**Hand-over: receiver for compressor rooms**

I visited a dealer who fits out workshop compressor rooms. Their compressors start too often and water reaches the tools. They want a vertical compressed air receiver tank, 400 a year.

- **Storage:** 1.4 m³ of free air as pressure falls from 8.6 to 6.9 bar.
- **Pressure:** 8.6 bar working, to ASME VIII-1 without radiography. Their inspector wants 1 mm for corrosion and a 13 bar water test.
- **Air:** wet, −10 to 90 °C.
- **Space, fittings included:** 1.0 m wide, 1.3 m deep, 2.6 m high.
- **Handling:** 300 kg empty at most, for their stacker. Before it is bolted down it must stand a 300 N push at 1.5 m height.
- **Floor:** 1/2 in bolts in flush drop-in anchors. Some rooms need the tank set lower, on a plinth; the same vessel and drain must serve.
- **Supply:** 6 NPT pipe, from the right.
- **Air main:** at the front, NPS 3 class 150 flange, bolt holes straddling the vertical. Some sites will later change to 6 NPT pipe, with no welding on the tank.
- **Other connections:** safety valve 1 1/2 NPT, gauge 1/4 NPT, pressure control 3/4 NPT, and two 2 NPT inspection openings. The installer brings the safety valve, the gauge and one inspection plug.
- **Condensate:** drained by hand every day into a 3/4 NPT line behind the tank. No more than 0.1 L may stay inside, and the hand should not reach more than 100 mm in under the tank. People will step on the drain pipework: allow 800 N.

We are a steel tank fabricator. Our lathe cannot cut taper threads, so plan around that.

# The design

## What the air and the room ask for

Storage: 1.4 m³ × 1.013 / (8.6 − 6.9) = 834 L at least.

The other load cases are:
- 8.6 bar with 1 mm of wall gone, and 13 bar of water with the wall new;
- the tank full of water on its feet, about 11.6 kN;
- the empty tank pushed at 1.5 m;
- 800 N on the drain's outer end.

## Why the bore is 762 mm

| Choice | Taken | Alternative | Why it loses |
|---|---|---|---|
| Bore | 762 mm | 610 mm | 834 L needs 2.85 m of height even with flat ends |
| | | 914 mm | 152 mm wider, so 1,056 mm over the fittings |
| Ends | 2:1 dished, 5 mm | flat plate | about 35 mm thick, 250 kg for two |
| | | shallow dish, 6 % knuckle | needs about 6 mm before any thinning |
| End joint | stepped rim inside the shell | plain butt | nobody can reach the root of the closing weld |
| Support | ring with four legs | legs straight on the head | four local loads on a 5 mm dish |

A 1,696 mm shell with two heads holds 934 L.

## A wall between pressure and the stacker

Pressure vessel steel P355 (SA-516 grade 70) is allowed 138 MPa across this temperature range. The long seam counts at 0.7 without radiography, which leaves 96.6 MPa. The wall needs 0.86 × 382 / 96.1 = 3.4 mm, plus 1 mm for corrosion. I take 4.5 mm. A 4 mm wall is too thin, and 6 mm would add 48 kg and break the 300 kg limit.

The heads need 0.86 × 764 / (2 × 138 × 0.85) = 2.8 mm, plus 1 mm. A 5 mm blank leaves 1.2 mm for thinning in spinning.

Each head pulls on its girth weld with 0.86 × π × 381² = 392 kN, or 36 MPa in the shell. The head's rim steps in behind the shell's edge, centres the head and backs the weld. Its lip leans in by 10° so that it finds the shell and rounds it.

Web slings can slip on the smooth shell, so two lifting eyes stand on the top head. With the slings at 45°, half an eye's foot pulls the dish with about 1,400 N. The 5 mm wall then sees about 1.33 × 1,400 / 5² = 74 MPa, of 138 allowed, and a jerk that doubles this stays below yield.

## Air in low, out high

The supply enters on the right at 615 mm. Air leaves at the front at 1,973 mm, a quarter turn round, so droplets have no straight path out.

Both large openings use the same 6 NPT coupling. At the outlet, a 6 × 3 bushing, a short neck and a screwed flange give today's connection. Unscrewing them gives the 6 NPT port.

A large opening takes 162 × 2.4 = 389 mm² of needed plate when corroded. The coupling's wall, counted 8.75 mm each side of the shell, gives 2 × 8.75 × (12.85 + 11.85) = 432 mm², which I count at 0.8 for its milder steel: 346 mm². Spare plate in the corroded shell adds 162 × 1.1 = 178 mm². Without the coupling's inner half the sum would be only 358 mm², so it stands at least 18 mm into the tank.

## Water out, and a boot on the pipe

The drain spud sits at the centre of the bottom head and ends within its wall, so no pool stands round it. An elbow and a 406 mm pipe lead under the ring to a ball valve behind the tank. The lever opens back along the pipe, and the last elbow blows to the other side.

With no support, 800 N on that elbow puts 800 × 478 / 1,390 = 275 MPa in the pipe, above its 235 MPa yield. A guide plate on the ring cuts the lever to 229 mm and the stress to 132 MPa.

## Standing in the room, or low on a plinth

The 10 × 85 mm ring spreads the weight into the head. Between legs it bends by about 2,900 × 432 / 12 / 11,985 = 9 MPa.

Four narrow supports ending at the ring's 280 mm radius would tip at about 265 N, allowing 40 mm for the weight of the outlet. The feet therefore reach out to the vessel's own outline. The nearest tipping edge is then about 290 mm from the axis: 2,540 × (290 − 40) / 1,500 = 420 N.

Four lugs on the ring serve the low build, with the legs left off. Their soles lie 11.6 mm below the drain valve. With the tank full of water each lug carries 2,900 N. Even if its shim bears only at the sole's outer edge, the 10 mm plate sees 2,900 × 57 / 933 = 177 MPa, below its 235 MPa yield; 5 mm plate would see four times as much. The ring behind is as thick, and of stronger steel.

## Pieces, materials and processes

| Piece | Material | Process | What it asks of the shape |
|---|---|---|---|
| Shell | P355, 4.5 mm | laser, rolled, seam welded | openings cut after rolling, clear of the seam |
| Heads | P355, 5 mm | spun | centre hole for the clamp, generous knuckle |
| Ring (skirt) | P355, 10 mm | laser, rolled, welded | a plain strip |
| Lifting eyes | P355, 10 mm | laser | foot cut to the dish's curve |
| Lugs | mild steel S235, 10 mm | laser, bent, drilled | hole clear of the bend, drilled after it |
| Legs | S235 square tube | sawn, notch milled, drilled | stock section, open notch |
| Feet, guide | S235, 10 and 5 mm | laser | holes wider than the plate is thick |
| Nameplate, tag, warnings | S235, 2 mm | laser, rolled | round corners |

Spinning suits 800 heads a year without a press die. Every threaded part is bought: couplings, spuds, bushing, neck, flange, plugs and drain fittings. Each shell opening is 0.8 mm larger than its coupling.

## Closing the vessel last

1. Roll the shell and weld its seam.
2. Weld the spuds into the heads, then fit the top head, which holds the shell's edge round.
3. Weld the couplings inside and outside while the bottom is open.
4. Fit the bottom head, then the ring, lugs, legs, feet, plates and lifting eyes.
5. Screw in the drain elbow and pipe, slide on the guide and weld it, then add the valve and last elbow.
6. Screw in the outlet parts until the bolt holes straddle the vertical, then the plugs.
7. Test with water, venting at the crown. Drain, dry, blast and paint, with plugs, drain line, open threads and gasket face masked.

## Check against the brief

- **Free air:** met, 934 × 1.7 / 1.013 = 1.57 m³.
- **8.6 bar, corroded:** met by calculation; 0.86 × 382 / 3.5 = 94 MPa against 96.6 in the shell. The spun heads must still measure 2.8 + 1 = 3.8 mm at their thinnest, which isn't shown yet.
- **13 bar:** 110 MPa in the new shell, well below yield; to be tested on every tank.
- **Temperature:** met for the vessel's steel; the allowed stress holds over the range, and ASME VIII-1 asks no impact test of it at this thickness down to −29 °C. Not met for the drain line, where condensate can freeze: it needs heating, unless the buyer confirms frost-free rooms.
- **Space:** met as delivered, 904 × 1,139 × 2,345 mm; missed with the safety valve, until one is known to fit. The installer's pipes and that valve come on top. The 1.0 m width leaves the valve 96 + 94 − 58 − 18 = 114 mm beyond its coupling, as the inspection plug on the left needs 18 mm to unscrew, so it must be chosen to fit.
- **Mass:** met, 259 kg.
- **Push:** met, 420 N on legs. On lugs it is 2,420 × (259 − 42) / 1,500 = 350 N, with shims out to the soles' outer edges; shims only near the bends would bring it close to 300 N.
- **Anchors and low build:** met, with 17.5 mm holes in feet and lugs. The low build is 70 mm lower, and its 10 mm soles let the shims bear over their whole length.
- **Connections:** met in size and position. The supplier must confirm the body sizes of the 6 in coupling, bushing and spuds.
- **Water left:** met by calculation, once the drain line is blown clear. The wedge behind the lower lip holds about 12 mm² × 2,390 mm = 29 mL.
- **Water at the tools:** not shown. The tank holds back droplets, but vapour passes and can condense in the main; ask the buyer whether a dryer follows.
- **Reach:** met; the open lever's tip lies 46 mm inside the outline.
- **800 N tread:** met in the pipe, 132 MPa, and in the guide, 194 MPa, against 235; the valve and elbows are to be tested.
- **400 a year:** the processes suit it; capacity is still to be tested.

Trade-offs I accept, the last only if the buyer does:
- The wedge behind the lower lip stays damp, so the yearly wall measurement should include it.
- The lifting eyes serve the upright tank only, with slings no flatter than 45°.
- The feet lie under the vessel, so no drill reaches the anchors with the tank in place, and a push high up can tip it before it slides aside. Each tank therefore comes with a full-size printed template, which marks its front and the anchors: on a 723 mm circle for the feet, 640 mm for the lugs. The anchors are set first; the tank is then lowered over them and shimmed plumb.
- The drain needs access from behind.
- Nothing stops someone unscrewing an inspection plug under pressure. Venting first is a rule, not an interlock. A plate under each inspection opening is to state it, in letters cut through so that paint can't hide them. This hazard stays open until the buyer says whether a rule is enough.

Not yet in the model that follows: the warnings' letters, the printed template, the safety valve and, unless the rooms are frost-free, the drain line's heating. Release waits for them, for the buyer's word on the venting rule, and for a valve that reaches no more than 114 mm beyond its coupling; if none does, the buyer must be asked for more width.

design.py (build123d, millimetres) builds the pieces and their assembly, and ends with product, the parts list, where each made piece names the folder of its shop programs. Its other words: bodies: what moves as one, the first standing still; joins: how the copies of a body hold; joints: a tree, each at 0 in the pose drawn; after: joints that move first; holds_by: the pair that keeps a setting, or hand, or load; order: each copy with the way it comes from, and how far; show: about six seconds of the product at work; comes_out: pulls right out; carries: the load of its use; yearly: how many are made in a year; spec: the ratings, loads, sizes and flows of such a product.

FILE: design.py
"""Vertical compressed air receiver, 240 gal nominal (934 L as drawn), 125 psi (8.6 bar)."""
from collections import namedtuple
from math import acos, asin, cos, degrees, radians, sin, sqrt

from build123d import *


BAR = 8.6
BORE = 762
WALL = 4.5  # 3.4 for the pressure and 1 for corrosion
R_IN = BORE / 2
R_OUT = R_IN + WALL
SHELL_Z, SHELL_L = 392, 1696
SEAM_GAP = 1  # root gap of the long seam at the rear, which its butt weld closes

# 2:1 heads in the two-radius form of ASME VIII-1 UG-32, used as cold formed: UCS-79 allows this steel 40 % of strain
HEAD_T = 5
CROWN_R, KNUCKLE_R, STRAIGHT = 0.9 * BORE, 0.17 * BORE, 35
CROWN_ARC = degrees(asin((R_IN - KNUCKLE_R) / (CROWN_R - KNUCKLE_R)))
DISH = CROWN_R - (CROWN_R - KNUCKLE_R) * cos(radians(CROWN_ARC))
LIP_L, LIP_PLAY, JOGGLE_R = 10, 0.5, 10  # the stepped rim centres the head and backs the girth weld
LIP_LEAD = 10  # the lip leans in by this angle, so that it finds the shell and rounds it
JOGGLE_ARC = degrees(acos(1 - (HEAD_T + LIP_PLAY) / (2 * JOGGLE_R + HEAD_T)))
# The shell's edge stops on the step and leaves a groove that the girth weld fills; weld beads are left out
WELD_GROOVE = (2 * JOGGLE_R + HEAD_T) * sin(radians(JOGGLE_ARC)) - sqrt(JOGGLE_R ** 2 - (JOGGLE_R - LIP_PLAY) ** 2)
HEAD_H = DISH + STRAIGHT + WELD_GROOVE  # from the inside of the crown to the shell's edge

# Taper pipe threads to ASME B1.20.1, all in bought fittings: major diameter, pitch, length engaged when wrench tight, length threaded.
# They taper 1 in 16 and are drawn plain
Thread = namedtuple("Thread", "d pitch engaged length")
NPT_1_4 = Thread(13.7, 25.4 / 18, 10, 13)
NPT_3_4 = Thread(26.7, 25.4 / 14, 14, 17)
NPT_1_1_2 = Thread(48.3, 25.4 / 11.5, 18, 28)
NPT_2 = Thread(60.3, 25.4 / 11.5, 18, 28)
NPT_3 = Thread(88.9, 25.4 / 8, 26, 31)
NPT_6 = Thread(168.3, 25.4 / 8, 33, 40)

# Bought weld couplings: thread, outside diameter, plain bore, length, height of the mouth over the inner wall
Coupling = namedtuple("Coupling", "thread od bore length rise")
MAIN = Coupling(NPT_6, 187.7, 160, 124, 94)  # stands 18 or more into the tank, to make up the plate that its opening takes
INSPECTION = Coupling(NPT_2, 76.2, 55, 43, 27)
RELIEF = Coupling(NPT_1_1_2, 63.5, 43, 79, 58)
SMALL = Coupling(NPT_3_4, 44.5, 23, 25.5, 20)
GAUGE = Coupling(NPT_1_4, 25.4, 11, 35, 28)
SPUD_D, SPUD_RIM, SPUD_HUB, SPUD_H, PILOT_D = 52, 4, 38, 13.5, 35  # flat drain and vent spuds, which keep the drain line high
FIT_UP = 0.4  # an opening's radius over its fitting's; a coupling is tacked against the opening's lower edge
CROWN_HOLE = PILOT_D + 2 * FIT_UP
SPUD_RISE = sqrt((CROWN_R + HEAD_T) ** 2 - (CROWN_HOLE / 2) ** 2) - CROWN_R + SPUD_H  # its rim seats on the hole's edge
EDGE = 1

# Shell openings: coupling, angle from the front toward the right, height.
# It holds air only once the installer has piped it and fitted the safety valve, the gauge and a plug in the lower inspection port.
HIGH_Z = 1973
PORTS = {
    "outlet": (MAIN, 0, HIGH_Z),
    "inlet": (MAIN, 90, 615),
    "upper inspection": (INSPECTION, -90, HIGH_Z),
    "lower inspection": (INSPECTION, 0, 503),
    "relief": (RELIEF, 90, HIGH_Z),
    "gauge": (GAUGE, 90, 1205),
    "control": (SMALL, -90, 468),
}

# Outlet, screwed together: 6 x 3 NPT bushing, 3 NPT nipple, ASME B16.5 NPS 3 class 150 threaded flange
REDUCER_AF, REDUCER_HEAD, CORE_D, CORE_L = 108, 22, 140, 28
NECK_BORE, NECK_L = 77.9, 127
FLANGE_D, FLANGE_T, FACE_D, FACE_H = 190.5, 24.3, 127, 2
FLANGE_L, HUB_D = 31, 108
REDUCER_L = NPT_6.length + REDUCER_HEAD
REDUCER_OUT = REDUCER_L - NPT_6.engaged
NECK_OUT = REDUCER_OUT - NPT_3.engaged
FLANGE_OUT = NECK_OUT + NECK_L - NPT_3.engaged + FLANGE_L
BOLT_CIRCLE, BOLT_HOLE, BOLTS = 152.4, 19.05, 4

# Base: a short skirt on legs, anchored at the feet; a tank built without legs stands on the lugs, which reach 11 below the drain line
SKIRT_R, SKIRT_Z = 280, 120
SKIRT_T, SKIRT_SEAM = 10, -20  # the seam lies clear of lugs, legs and guide
SKIRT_TOP = SHELL_Z - HEAD_H + CROWN_R - sqrt((CROWN_R + HEAD_T) ** 2 - (SKIRT_R - SKIRT_T) ** 2)
SKIRT_H = SKIRT_TOP - SKIRT_Z
LEGS, LEG_R, LEG_ANGLE = 4, 292, 28
LEG_W, LEG_WALL, LEG_CORNER, LEG_L = 76.2, 4.76, 9.5, 180  # 3 x 3 x 3/16 in square tube
FOOT_W, FOOT_T, FOOT_CORNER = 140, 10, 5
WEEP_HOLE, WEEP_Z = 8, 8  # in the leg's inner side, at the toe of the foot's 4 mm fillet
ANCHOR_HOLE, ANCHOR_AT = 17.5, (51, -51)  # in the outermost corner, for a 1/2 in bolt in a flush drop-in anchor
LEDGE = SKIRT_Z - FOOT_T  # the skirt stands in a notch of each leg
LUG_ANGLE, LUG_Z = 50, 70
LUG_W, LUG_H, LUG_REACH, LUG_T, LUG_BEND_R, LUG_HOLE_AT = 56, 110, 62, 10, 13, 40  # carries the full tank even at the sole's edge
LUG_CORNER = 5

# Plates on the shell: width, height, corner radius, height of the middle
Plate = namedtuple("Plate", "w h corner z")
NAMEPLATE, TAG, PLATE_T = Plate(127, 89, 8, 635), Plate(57, 16, 3, 695), 2
WARNING = Plate(90, 40, 3, -73)  # height from the axis of the inspection opening above it; its cut letters are left out

# Two lifting eyes on the top head, for the upright tank: distance from the axis, width, thickness, top over the crown, hole to edge, hole
EYE_R, EYE_W, EYE_T, EYE_RISE, EYE_EDGE, EYE_HOLE = 220, 60, 10, 10, 20, 20

# Bought fittings: plugs, and a drain line that runs under the rear of the skirt to a valve outside the tank's outline.
# The lever opens back along the pipe; the last elbow blows to the side away from it, and takes the installer's condensate line.
Plug = namedtuple("Plug", "thread length square head")  # ASME B16.11
INSPECTION_PLUG, CONTROL_PLUG = Plug(NPT_2, 22, 32, 17), Plug(NPT_3_4, 16, 16, 11)
VENT_L, VENT_KEY, VENT_SOCKET = 16, 14.3, 8
ELBOW_DROP, ELBOW_RUN, ELBOW_D, DRAIN_BORE, DRAIN_PIPE_L = 48, 33, 36, 19, 406
VALVE_L, VALVE_AF, VALVE_D, BALL_D, STEM_D, GLAND_D, GLAND_H = 66, 32, 42, 32, 9, 18, 30
LEVER_L, LEVER_W, LEVER_T = 95, 18, 3
DRAIN_MOUTH_Z = SHELL_Z - HEAD_H - SPUD_RISE
DRAIN_Z = DRAIN_MOUTH_Z + NPT_3_4.engaged - ELBOW_DROP
DRAIN_PIPE_Y = ELBOW_RUN - NPT_3_4.engaged
VALVE_Y = DRAIN_PIPE_Y + DRAIN_PIPE_L - NPT_3_4.engaged + VALVE_L / 2
SPOUT_Y = VALVE_Y + VALVE_L / 2 - NPT_3_4.engaged + ELBOW_DROP
GUIDE_W, GUIDE_H, GUIDE_T, GUIDE_HOLE = 40, 80, 5, 27.5  # takes a tread or kick on the valve off the drain's threads

UP = (Align.CENTER, Align.CENTER, Align.MIN)
DOWN = (Align.CENTER, Align.CENTER, Align.MAX)
BOTTOM = Pos(0, 0, SHELL_Z - HEAD_H)
TOP = Pos(0, 0, SHELL_Z + SHELL_L + HEAD_H) * Rot(180, 0, 0)
CROWN_MOUTH = Pos(0, 0, -SPUD_RISE) * Rot(180, 0, 0)  # drain and vent end within the heads' wall


def mouth(port, out=0):
    """The place on a port's axis, so far outside its mouth; z points outward."""
    size, angle, z = PORTS[port]
    return Rot(0, 0, angle) * Pos(0, -R_IN - size.rise - out, z) * Rot(90, 0, 0)


def around(angle, r, z):
    return [Rot(0, 0, angle + k * 360 / LEGS) * Pos(0, -r, z) for k in range(LEGS)]


def rolled_ring(r, t, height):
    with BuildPart() as ring:
        with BuildSketch():
            Circle(r)
            Circle(r - t, mode=Mode.SUBTRACT)
            with Locations((0, r)):
                Rectangle(SEAM_GAP, 4 * t, mode=Mode.SUBTRACT)
        extrude(amount=height)
    return ring.part


def make_shell():
    with BuildPart() as shell:
        add(rolled_ring(R_OUT, WALL, SHELL_L))
        for port, (size, _, _) in PORTS.items():
            with Locations(Pos(0, 0, FIT_UP - SHELL_Z) * mouth(port)):
                Cylinder(size.od / 2 + FIT_UP, size.length, align=DOWN, mode=Mode.SUBTRACT)
    return shell.part


def head_line(out):
    """The head's meridian from crown to rim, so far outside its inner face."""
    with BuildLine() as line:
        edge = JernArc((0, -out), (1, 0), CROWN_R + out, CROWN_ARC)
        edge = JernArc(edge @ 1, edge % 1, KNUCKLE_R + out, 90 - CROWN_ARC)
        edge = PolarLine(edge @ 1, STRAIGHT, 90)
        edge = JernArc(edge @ 1, edge % 1, JOGGLE_R + out, JOGGLE_ARC)
        edge = JernArc(edge @ 1, edge % 1, JOGGLE_R + HEAD_T - out, LIP_LEAD - JOGGLE_ARC)
        PolarLine(edge @ 1, LIP_L, 90 + LIP_LEAD)
    return line.wire()


def make_head():
    inner, outer = head_line(0), head_line(HEAD_T)
    with BuildPart() as head:
        with BuildSketch(Plane.XZ):
            with BuildLine():
                add([inner, outer])
                Line(inner @ 0, outer @ 0)
                Line(inner @ 1, outer @ 1)
            make_face()
        revolve()
        Hole(CROWN_HOLE / 2)
    return head.part


def pipe_socket(thread):
    """What a female pipe thread and its lead-in take out, downward from z = 0."""
    with BuildPart() as socket:
        Cylinder(thread.d / 2, thread.length, align=DOWN)
        Cone(thread.d / 2, (thread.d + EDGE) / 2, EDGE / 2, align=DOWN)
    return socket.part


def coupling(size):
    with BuildPart() as part:
        Cylinder(size.od / 2, size.length, align=DOWN)
        chamfer(part.edges().sort_by(Axis.Z)[-1], EDGE)
        Hole(size.bore / 2)
        add(pipe_socket(size.thread), mode=Mode.SUBTRACT)
    return part.part


def make_main_coupling():
    return coupling(MAIN)


def make_inspection_coupling():
    return coupling(INSPECTION)


def make_relief_coupling():
    return coupling(RELIEF)


def make_gauge_coupling():
    return coupling(GAUGE)


def make_small_coupling():
    return coupling(SMALL)


def make_spud():
    with BuildPart() as spud:
        Cylinder(PILOT_D / 2, NPT_3_4.length, align=DOWN)
        Cylinder(SPUD_HUB / 2, SPUD_H, align=DOWN)
        with Locations((0, 0, -SPUD_H)):
            Cylinder(SPUD_D / 2, SPUD_RIM, align=UP)
        add(pipe_socket(NPT_3_4), mode=Mode.SUBTRACT)
    return spud.part


def make_reducer():
    with BuildPart() as reducer:
        with Locations((0, 0, -REDUCER_L)):
            Cylinder(NPT_6.d / 2, NPT_6.length, align=UP)
            Cylinder(CORE_D / 2, CORE_L, align=UP, mode=Mode.SUBTRACT)
        with BuildSketch():
            RegularPolygon(REDUCER_AF / 2, 6, major_radius=False)
        extrude(amount=-REDUCER_HEAD)
        Hole(NPT_3.d / 2)
    return reducer.part


def make_neck():
    with BuildPart() as neck:
        Cylinder(NPT_3.d / 2, NECK_L, align=UP)
        Hole(NECK_BORE / 2)
    return neck.part


def make_flange():
    with BuildPart() as flange:
        with Locations((0, 0, -FACE_H)):
            Cylinder(FLANGE_D / 2, FLANGE_T - FACE_H, align=DOWN)
        chamfer(flange.edges().filter_by(GeomType.CIRCLE), EDGE)
        Cylinder(FACE_D / 2, FACE_H, align=DOWN)
        Cylinder(HUB_D / 2, FLANGE_L, align=DOWN)
        Hole(NPT_3.d / 2)
        with PolarLocations(BOLT_CIRCLE / 2, BOLTS, 180 / BOLTS):
            Hole(BOLT_HOLE / 2)
    return flange.part


def make_skirt():
    return rolled_ring(SKIRT_R, SKIRT_T, SKIRT_H)


def make_lug():
    with BuildPart() as lug:
        with BuildSketch(Plane.YZ):
            Polygon((0, 0), (0, LUG_H), (-LUG_T, LUG_H), (-LUG_T, LUG_T), (-LUG_REACH, LUG_T), (-LUG_REACH, 0), align=None)
            fillet(vertices().sort_by_distance((-LUG_T, LUG_T))[0], LUG_BEND_R)
            fillet(vertices().sort_by_distance((0, 0))[0], LUG_BEND_R + LUG_T)
        extrude(amount=LUG_W / 2, both=True)
        fillet(lug.edges().filter_by(Axis.Z).group_by(Axis.Y)[0], LUG_CORNER)
        fillet(lug.edges().filter_by(Axis.Y).group_by(Axis.Z)[-1], LUG_CORNER)
        with Locations((0, -LUG_HOLE_AT)):
            Hole(ANCHOR_HOLE / 2)
    return lug.part


def make_leg():
    with BuildPart() as leg:
        with BuildSketch():
            RectangleRounded(LEG_W, LEG_W, LEG_CORNER)
            offset(amount=-LEG_WALL, mode=Mode.SUBTRACT)
        extrude(amount=LEG_L)
        with Locations(Rot(0, 0, LEG_ANGLE) * Pos(0, LEG_R, LEDGE)):
            Cylinder(SKIRT_R, LEG_L, align=UP, mode=Mode.SUBTRACT)
        with Locations(Pos(0, 0, WEEP_Z) * Rot(-90, 0, 0)):
            Cylinder(WEEP_HOLE / 2, LEG_W, align=UP, mode=Mode.SUBTRACT)
    return leg.part


def make_foot():
    with BuildPart() as foot:
        with BuildSketch():
            RectangleRounded(FOOT_W, FOOT_W, FOOT_CORNER)
            with Locations(ANCHOR_AT):
                Circle(ANCHOR_HOLE / 2, mode=Mode.SUBTRACT)
        extrude(amount=FOOT_T)
    return foot.part


def make_drain_guide():
    with BuildPart() as guide:
        with BuildSketch():
            with Locations((0, (GUIDE_H - GUIDE_W) / 2)):
                RectangleRounded(GUIDE_W, GUIDE_H, LUG_CORNER)
            Circle(GUIDE_HOLE / 2, mode=Mode.SUBTRACT)
        extrude(amount=GUIDE_T)
    return guide.part


def curved_plate(size):
    arc = degrees(size.w / (R_OUT + PLATE_T / 2))
    with BuildPart() as plate:
        with BuildSketch(Plane.XZ.rotated((0, 0, -90 - arc / 2))):
            with Locations((R_OUT + PLATE_T / 2, 0)):
                Rectangle(PLATE_T, size.h)
        revolve(revolution_arc=arc)
        fillet(plate.edges().group_by(SortBy.LENGTH)[0], size.corner)
    return plate.part


def make_nameplate():
    return curved_plate(NAMEPLATE)


def make_tag():
    return curved_plate(TAG)


def make_warning():
    return curved_plate(WARNING)


def make_lifting_eye():
    """Drawn from the centre of the crown's curve, which its foot follows."""
    with BuildPart() as eye:
        with BuildSketch(Plane.XZ):
            with Locations((EYE_R, CROWN_R + HEAD_T + EYE_RISE)):
                RectangleRounded(EYE_W, 2 * EYE_W, EYE_EDGE, align=(Align.CENTER, Align.MAX))
            with Locations((EYE_R, CROWN_R + HEAD_T + EYE_RISE - EYE_EDGE)):
                Circle(EYE_HOLE / 2, mode=Mode.SUBTRACT)
            Circle(CROWN_R + HEAD_T, mode=Mode.SUBTRACT)
        extrude(amount=EYE_T / 2, both=True)
    return eye.part


def square_plug(size):
    with BuildPart() as plug:
        Cylinder(size.thread.d / 2, size.length, align=UP)
        Box(size.square, size.square, size.length + size.head, align=UP)
        chamfer(plug.edges().group_by(Axis.Z)[-1], EDGE)
    return plug.part


def make_inspection_plug():
    return square_plug(INSPECTION_PLUG)


def make_control_plug():
    return square_plug(CONTROL_PLUG)


def make_vent_plug():
    with BuildPart() as plug:
        Cylinder(NPT_3_4.d / 2, VENT_L, align=DOWN)
        with BuildSketch():
            RegularPolygon(VENT_KEY / 2, 6, major_radius=False)
        extrude(amount=-VENT_SOCKET, mode=Mode.SUBTRACT)
    return plug.part


def make_drain_elbow():
    with BuildPart() as elbow:
        with BuildLine(Plane.YZ) as path:
            FilletPolyline((ELBOW_RUN, 0), (0, 0), (0, ELBOW_DROP - NPT_3_4.length), radius=DRAIN_BORE)
        with BuildSketch(Plane.ZX.offset(ELBOW_RUN)):
            Circle(ELBOW_D / 2)
            Circle(DRAIN_BORE / 2, mode=Mode.SUBTRACT)
        sweep(path=path.wire())
        with BuildSketch(Plane.XY.offset(ELBOW_DROP)):
            Circle(NPT_3_4.d / 2)
            Circle(DRAIN_BORE / 2, mode=Mode.SUBTRACT)
        extrude(amount=-NPT_3_4.length)
        with BuildSketch(Plane.ZX.offset(ELBOW_RUN)):
            Circle(NPT_3_4.d / 2)
        extrude(amount=-NPT_3_4.length, mode=Mode.SUBTRACT)
    return elbow.part


def make_drain_pipe():
    with BuildPart() as pipe:
        Cylinder(NPT_3_4.d / 2, DRAIN_PIPE_L, align=UP)
        Hole(DRAIN_BORE / 2)
    return pipe.part


def make_drain_valve():
    with BuildPart() as valve:
        with BuildSketch(Plane.XZ):
            RegularPolygon(VALVE_AF / 2, 6, major_radius=False)
        extrude(amount=VALVE_L / 2, both=True)
        Cylinder(VALVE_D / 2, VALVE_L - 2 * NPT_3_4.engaged, rotation=(90, 0, 0))
        Cylinder(GLAND_D / 2, GLAND_H, align=UP)
        Sphere(BALL_D / 2, mode=Mode.SUBTRACT)
        Cylinder(STEM_D / 2, GLAND_H, align=UP, mode=Mode.SUBTRACT)
        Cylinder(DRAIN_BORE / 2, VALVE_L, rotation=(90, 0, 0), mode=Mode.SUBTRACT)
        with BuildSketch(Plane.XZ.offset(VALVE_L / 2), Plane.ZX.offset(VALVE_L / 2)):
            Circle(NPT_3_4.d / 2)
        extrude(amount=-NPT_3_4.length, mode=Mode.SUBTRACT)
    return valve.part


def make_drain_lever():
    with BuildPart() as lever:
        Sphere(BALL_D / 2)
        Cylinder(STEM_D / 2, GLAND_H, align=UP)
        Cylinder(DRAIN_BORE / 2, BALL_D, rotation=(0, 90, 0), mode=Mode.SUBTRACT)
        with BuildSketch(Plane.XY.offset(GLAND_H)):
            SlotCenterPoint((-LEVER_L / 2, 0), (-LEVER_L, 0), LEVER_W)
        extrude(amount=LEVER_T)
    return lever.part


if __name__ == "__main__":
    head, spud, main, inspection = make_head(), make_spud(), make_main_coupling(), make_inspection_coupling()
    lug, leg, foot, elbow = make_lug(), make_leg(), make_foot(), make_drain_elbow()
    warning, eye = make_warning(), make_lifting_eye()
    stands = [place * Rot(0, 0, -LEG_ANGLE) for place in around(LEG_ANGLE, LEG_R, 0)]
    assembly = Compound(children=[
        Pos(0, 0, SHELL_Z) * make_shell(),  # Shell-1
        *[place * head for place in (BOTTOM, TOP)],  # Head
        *[place * CROWN_MOUTH * spud for place in (BOTTOM, TOP)],  # Spud
        mouth("control") * make_small_coupling(),  # Small coupling-1
        *[mouth(port) * main for port in ("outlet", "inlet")],  # Main coupling
        *[mouth(port) * inspection for port in ("upper inspection", "lower inspection")],  # Inspection coupling
        mouth("relief") * make_relief_coupling(),  # Relief coupling-1
        mouth("gauge") * make_gauge_coupling(),  # Gauge coupling-1
        mouth("outlet", REDUCER_OUT) * make_reducer(),  # Reducer-1
        mouth("outlet", NECK_OUT) * make_neck(),  # Neck-1
        mouth("outlet", FLANGE_OUT) * make_flange(),  # Flange-1
        Pos(0, 0, SKIRT_Z) * Rot(0, 0, SKIRT_SEAM) * make_skirt(),  # Skirt-1
        Pos(0, SKIRT_R + GUIDE_T, DRAIN_Z) * Rot(90, 0, 0) * make_drain_guide(),  # Drain guide-1
        *[place * lug for place in around(LUG_ANGLE, SKIRT_R, LUG_Z)],  # Lug
        *[place * Pos(0, 0, FOOT_T) * leg for place in stands],  # Leg
        *[place * foot for place in stands],  # Foot
        Pos(0, 0, NAMEPLATE.z) * make_nameplate(),  # Nameplate-1
        Pos(0, 0, TAG.z) * make_tag(),  # Tag-1
        *[Rot(0, 0, PORTS[port][1]) * Pos(0, 0, PORTS[port][2] + WARNING.z) * warning for port in ("upper inspection", "lower inspection")],  # Warning
        *[TOP * Pos(0, 0, CROWN_R) * Rot(180, 0, side) * eye for side in (0, 180)],  # Lifting eye
        mouth("upper inspection", -NPT_2.engaged) * make_inspection_plug(),  # Inspection plug-1
        mouth("control", -NPT_3_4.engaged) * make_control_plug(),  # Control plug-1
        TOP * CROWN_MOUTH * Pos(0, 0, VENT_L - NPT_3_4.engaged) * make_vent_plug(),  # Vent plug-1
        Pos(0, 0, DRAIN_Z) * elbow,  # Drain elbow-1
        Pos(0, SPOUT_Y, DRAIN_Z) * Rot(90, 0, -90) * elbow,  # Drain elbow-2
        Pos(0, DRAIN_PIPE_Y, DRAIN_Z) * Rot(-90, 0, 0) * make_drain_pipe(),  # Drain pipe-1
        Pos(0, VALVE_Y, DRAIN_Z) * make_drain_valve(),  # Drain valve-1
        Pos(0, VALVE_Y, DRAIN_Z) * make_drain_lever(),  # Drain lever-1
    ])

VESSEL, MILD = "pressure vessel steel P355", "mild steel S235"  # SA-516 grade 70 and A36
GREY, GREEN, BROWN, TAN = "#a4adbd paint", "#78a868 paint", "#7a5038 paint", "#a88c70 paint"
MILL_SCALE = "blackened steel"  # the inside is bare steel with its mill scale
FORGED, MALLEABLE = MILD, "ductile iron"
BALL_VALVE = {"bought": "ball valve 3/4 NPT, full bore, 40 bar, PTFE seats", "material": "brass CW617N"}


def made(name, material, finish, **words):
    return {name: {"folder": name.lower().replace(" ", "_"), "material": material, "finish": finish, **words}}


def npt(thread, male, start, way=(0, 0, -1), length=None):
    return {"male": male, "d": thread.d, "pitch": thread.pitch, "from": start, "to": Vector(start) + Vector(way) * (length or thread.length)}


def copies(name, count=LEGS):
    return [f"{name}-{k + 1}" for k in range(count)]


def into(port, copy):
    return {"put": [copy], "from": mouth(port).z_axis.direction, "travel": 120}


COUPLINGS = dict(zip(PORTS, [*copies("Main coupling", 2), *copies("Inspection coupling", 2), "Relief coupling-1", "Gauge coupling-1", "Small coupling-1"]))
UNSCREWED = 10 * 360
AIR = {"of": "air", "bar": BAR, "in": mouth("inlet", -5).position}

product = {
    "name": "Vertical compressed air receiver tank, 240 gal, 125 psi",
    "yearly": 400,
    "pieces": {
        **made("Shell", VESSEL, GREY, inside=MILL_SCALE),
        **made("Head", VESSEL, GREY, inside=MILL_SCALE),
        **made("Skirt", VESSEL, GREEN),
        **made("Lug", MILD, GREEN),
        **made("Leg", MILD, BROWN),
        **made("Foot", MILD, BROWN),
        **made("Drain guide", MILD, GREEN),
        **made("Nameplate", MILD, BROWN),
        **made("Tag", MILD, BROWN),
        **made("Warning", MILD, BROWN),
        **made("Lifting eye", VESSEL, GREEN),
        "Main coupling": {"bought": "seamless steel pipe coupling 6 NPT, extra strong, taper tapped, ASTM A865", "material": MILD, "finish": GREEN,
                          "threads": [npt(NPT_6, False, (0, 0, 0))]},
        "Inspection coupling": {"bought": "forged half coupling 2 NPT, ASME B16.11 class 3000", "material": FORGED, "finish": GREEN,
                                "threads": [npt(NPT_2, False, (0, 0, 0))]},
        "Relief coupling": {"bought": "forged coupling 1 1/2 NPT, ASME B16.11 class 3000", "material": FORGED, "finish": GREEN,
                            "threads": [npt(NPT_1_1_2, False, (0, 0, 0))]},
        "Spud": {"bought": "forged weld spud (flat tank flange with pilot) 3/4 NPT", "material": FORGED, "finish": GREY,
                 "threads": [npt(NPT_3_4, False, (0, 0, 0))]},
        "Small coupling": {"bought": "forged half coupling 3/4 NPT, ASME B16.11 class 6000", "material": FORGED, "finish": GREEN,
                           "threads": [npt(NPT_3_4, False, (0, 0, 0))]},
        "Gauge coupling": {"bought": "forged coupling 1/4 NPT, ASME B16.11 class 6000", "material": FORGED, "finish": GREEN,
                           "threads": [npt(NPT_1_4, False, (0, 0, 0))]},
        "Reducer": {"bought": "hex bushing 6 x 3 NPT, inside head, malleable iron, ASME B16.14", "material": MALLEABLE, "finish": GREY,
                    "threads": [npt(NPT_6, True, (0, 0, -REDUCER_HEAD)), npt(NPT_3, False, (0, 0, 0))]},
        "Neck": {"bought": "pipe nipple 3 NPT x 5 in, schedule 40, ASTM A733", "material": MILD, "finish": TAN, "inside": MILL_SCALE,
                 "threads": [npt(NPT_3, True, (0, 0, 0), (0, 0, 1)), npt(NPT_3, True, (0, 0, NECK_L))]},
        "Flange": {"bought": "forged threaded flange 3 NPT, ASME B16.5 class 150, serrated raised face", "material": FORGED, "finish": TAN,
                   "threads": [npt(NPT_3, False, (0, 0, -FLANGE_L), (0, 0, 1))]},
        "Inspection plug": {"bought": "square-head pipe plug 2 NPT, ASME B16.11", "material": FORGED, "finish": "zinc steel",
                            "threads": [npt(NPT_2, True, (0, 0, 0), (0, 0, 1), INSPECTION_PLUG.length)]},
        "Control plug": {"bought": "square-head pipe plug 3/4 NPT, ASME B16.11", "material": FORGED, "finish": "zinc steel",
                         "threads": [npt(NPT_3_4, True, (0, 0, 0), (0, 0, 1), CONTROL_PLUG.length)]},
        "Vent plug": {"bought": "hex-socket pipe plug 3/4 NPT", "material": MILD, "finish": "zinc steel",
                      "threads": [npt(NPT_3_4, True, (0, 0, 0), length=VENT_L)]},
        "Drain elbow": {"bought": "street elbow 3/4 NPT, ASME B16.3 class 150, galvanised", "material": MALLEABLE, "finish": "zinc steel",
                        "threads": [npt(NPT_3_4, True, (0, 0, ELBOW_DROP)), npt(NPT_3_4, False, (0, ELBOW_RUN, 0), (0, -1, 0))]},
        "Drain pipe": {"bought": "pipe nipple 3/4 NPT x 16 in, schedule 80, galvanised", "material": MILD, "finish": "zinc steel",
                       "threads": [npt(NPT_3_4, True, (0, 0, 0), (0, 0, 1)), npt(NPT_3_4, True, (0, 0, DRAIN_PIPE_L))]},
        "Drain valve": {**BALL_VALVE, "finish": "brass",
                        "threads": [npt(NPT_3_4, False, (0, end * VALVE_L / 2, 0), (0, -end, 0)) for end in (-1, 1)]},
        "Drain lever": {**BALL_VALVE, "finish": "zinc steel"},
    },
    "bodies": {"tank": ["Shell-1"], "lever": ["Drain lever-1"], "plug": ["Inspection plug-1"]},
    "joins": [
        *[[head, "Shell-1", "weld"] for head in copies("Head", 2)],  # submerged arc, filling the groove over the lip
        *[[copy, "Shell-1", "weld"] for copy in COUPLINGS.values()],  # MIG fillets, inside and outside; threads are chased afterwards
        *[[*pair, "weld"] for pair in zip(copies("Spud", 2), copies("Head", 2))],  # MIG fillet round the rim, seal weld round the pilot
        ["Skirt-1", "Head-1", "weld"],  # MIG fillets, as are the next two
        *[[copy, "Skirt-1", "weld"] for copy in [*copies("Lug"), *copies("Leg"), "Drain guide-1"]],
        *[[*pair, "weld"] for pair in zip(copies("Foot"), copies("Leg"))],
        *[[copy, "Shell-1", "weld"] for copy in ("Nameplate-1", "Tag-1", *copies("Warning", 2))],  # TIG tacks at the corners
        *[[copy, "Head-2", "weld"] for copy in copies("Lifting eye", 2)],  # MIG fillets all round
    ],
    "joints": [{"name": "drain", "type": "hinge", "on": "tank", "moves": "lever", "at": [0, VALVE_Y, DRAIN_Z], "axis": [0, 0, 1],
                "range": [0, 90], "holds_by": ["Drain lever-1", "Drain valve-1"]},  # the valve's own seats and stops
               {"name": "inspect", "type": "screw", "on": "tank", "moves": "plug", "at": mouth("upper inspection").position, "axis": [-1, 0, 0],
                "pitch": NPT_2.pitch, "range": [0, UNSCREWED], "comes_out": True, "after": {"drain": 90}}],  # vented first by rule, with no interlock
    "order": [
        {"put": ["Shell-1"]},
        # The top head goes in first and holds the shell's edge round while the outlet is welded beside it
        {"group": "top", "steps": [{"put": ["Head-2"]}, {"put": ["Spud-2"], "from": [0, 0, 1], "travel": 40}]},
        {"put": ["@top"], "from": [0, 0, 1], "travel": 60},
        *[into(port, copy) for port, copy in COUPLINGS.items()],
        {"group": "bottom", "steps": [{"put": ["Head-1"]}, {"put": ["Spud-1"], "from": [0, 0, -1], "travel": 40}]},
        {"put": ["@bottom"], "from": [0, 0, -1], "travel": 60},
        {"put": ["Skirt-1"], "from": [0, 0, -1], "travel": 120},
        {"put": copies("Lug"), "from": [0, 0, -1], "travel": 120},
        {"put": copies("Leg"), "from": [0, 0, -1], "travel": 120},
        {"put": copies("Foot"), "from": [0, 0, -1], "travel": 40},
        {"put": ["Nameplate-1", "Tag-1"], "from": [0, -1, 0], "travel": 40},
        into("upper inspection", "Warning-1"),
        into("lower inspection", "Warning-2"),
        {"put": copies("Lifting eye", 2), "from": [0, 0, 1], "travel": 40},
        # All threads are made up with sealant; the guide slides over the fitted pipe and is welded where it falls
        {"put": ["Drain elbow-1"], "from": [0, 0, -1], "travel": 40},
        {"put": ["Drain pipe-1"], "from": [0, 1, 0], "travel": 400},
        {"put": ["Drain guide-1"], "from": [0, 1, 0], "travel": 200},
        {"put": ["Drain valve-1", "Drain lever-1"], "from": [0, 1, 0], "travel": 100},
        {"put": ["Drain elbow-2"], "from": [0, 1, 0], "travel": 40},
        *[into("outlet", copy) for copy in ("Reducer-1", "Neck-1", "Flange-1")],  # tightened on until the bolt holes straddle the vertical
        into("upper inspection", "Inspection plug-1"),
        into("control", "Control plug-1"),
        {"put": ["Vent plug-1"], "from": [0, 0, 1], "travel": 40},
        # The water test then proves every joint; paint comes last, with plugs, drain line, open threads and gasket face masked
    ],
    "show": [{"move": {"drain": 90}, "seconds": 1}, {"move": {"inspect": UNSCREWED}, "seconds": 2},
             {"move": {"inspect": 0}, "seconds": 2}, {"move": {"drain": 0}, "seconds": 1}],
    "carries": [{"on": ["Head-1"], "newtons": 9200}],  # full of water for the pressure test
    "spec": {
        "size": [904, 1139, 2345], "grams": 259000, "celsius": [-10, 90],
        "loads": [{"in": copy, "bar": BAR} for copy in ("Shell-1", "Head-1", "Head-2")],
        "flows": [{**AIR, "out": mouth("outlet", FLANGE_OUT - 10).position, "bore": 75},
                  {**AIR, "out": mouth("relief", -5).position, "bore": 40},
                  {**AIR, "out": mouth("gauge", -5).position, "bore": 6},
                  {**AIR, "out": [ELBOW_RUN - 5, SPOUT_Y, DRAIN_Z], "open": {"drain": 90}, "shut": {"drain": 0}, "bore": 15}],
        "mates": [["Flange-1", "class 150 flange 3"], ["Main coupling-2", "6 NPT"], ["Inspection coupling-2", "2 NPT"],
                  ["Relief coupling-1", "1 1/2 NPT"], ["Gauge coupling-1", "1/4 NPT"], ["Drain elbow-2", "3/4 NPT"]],
    },
}
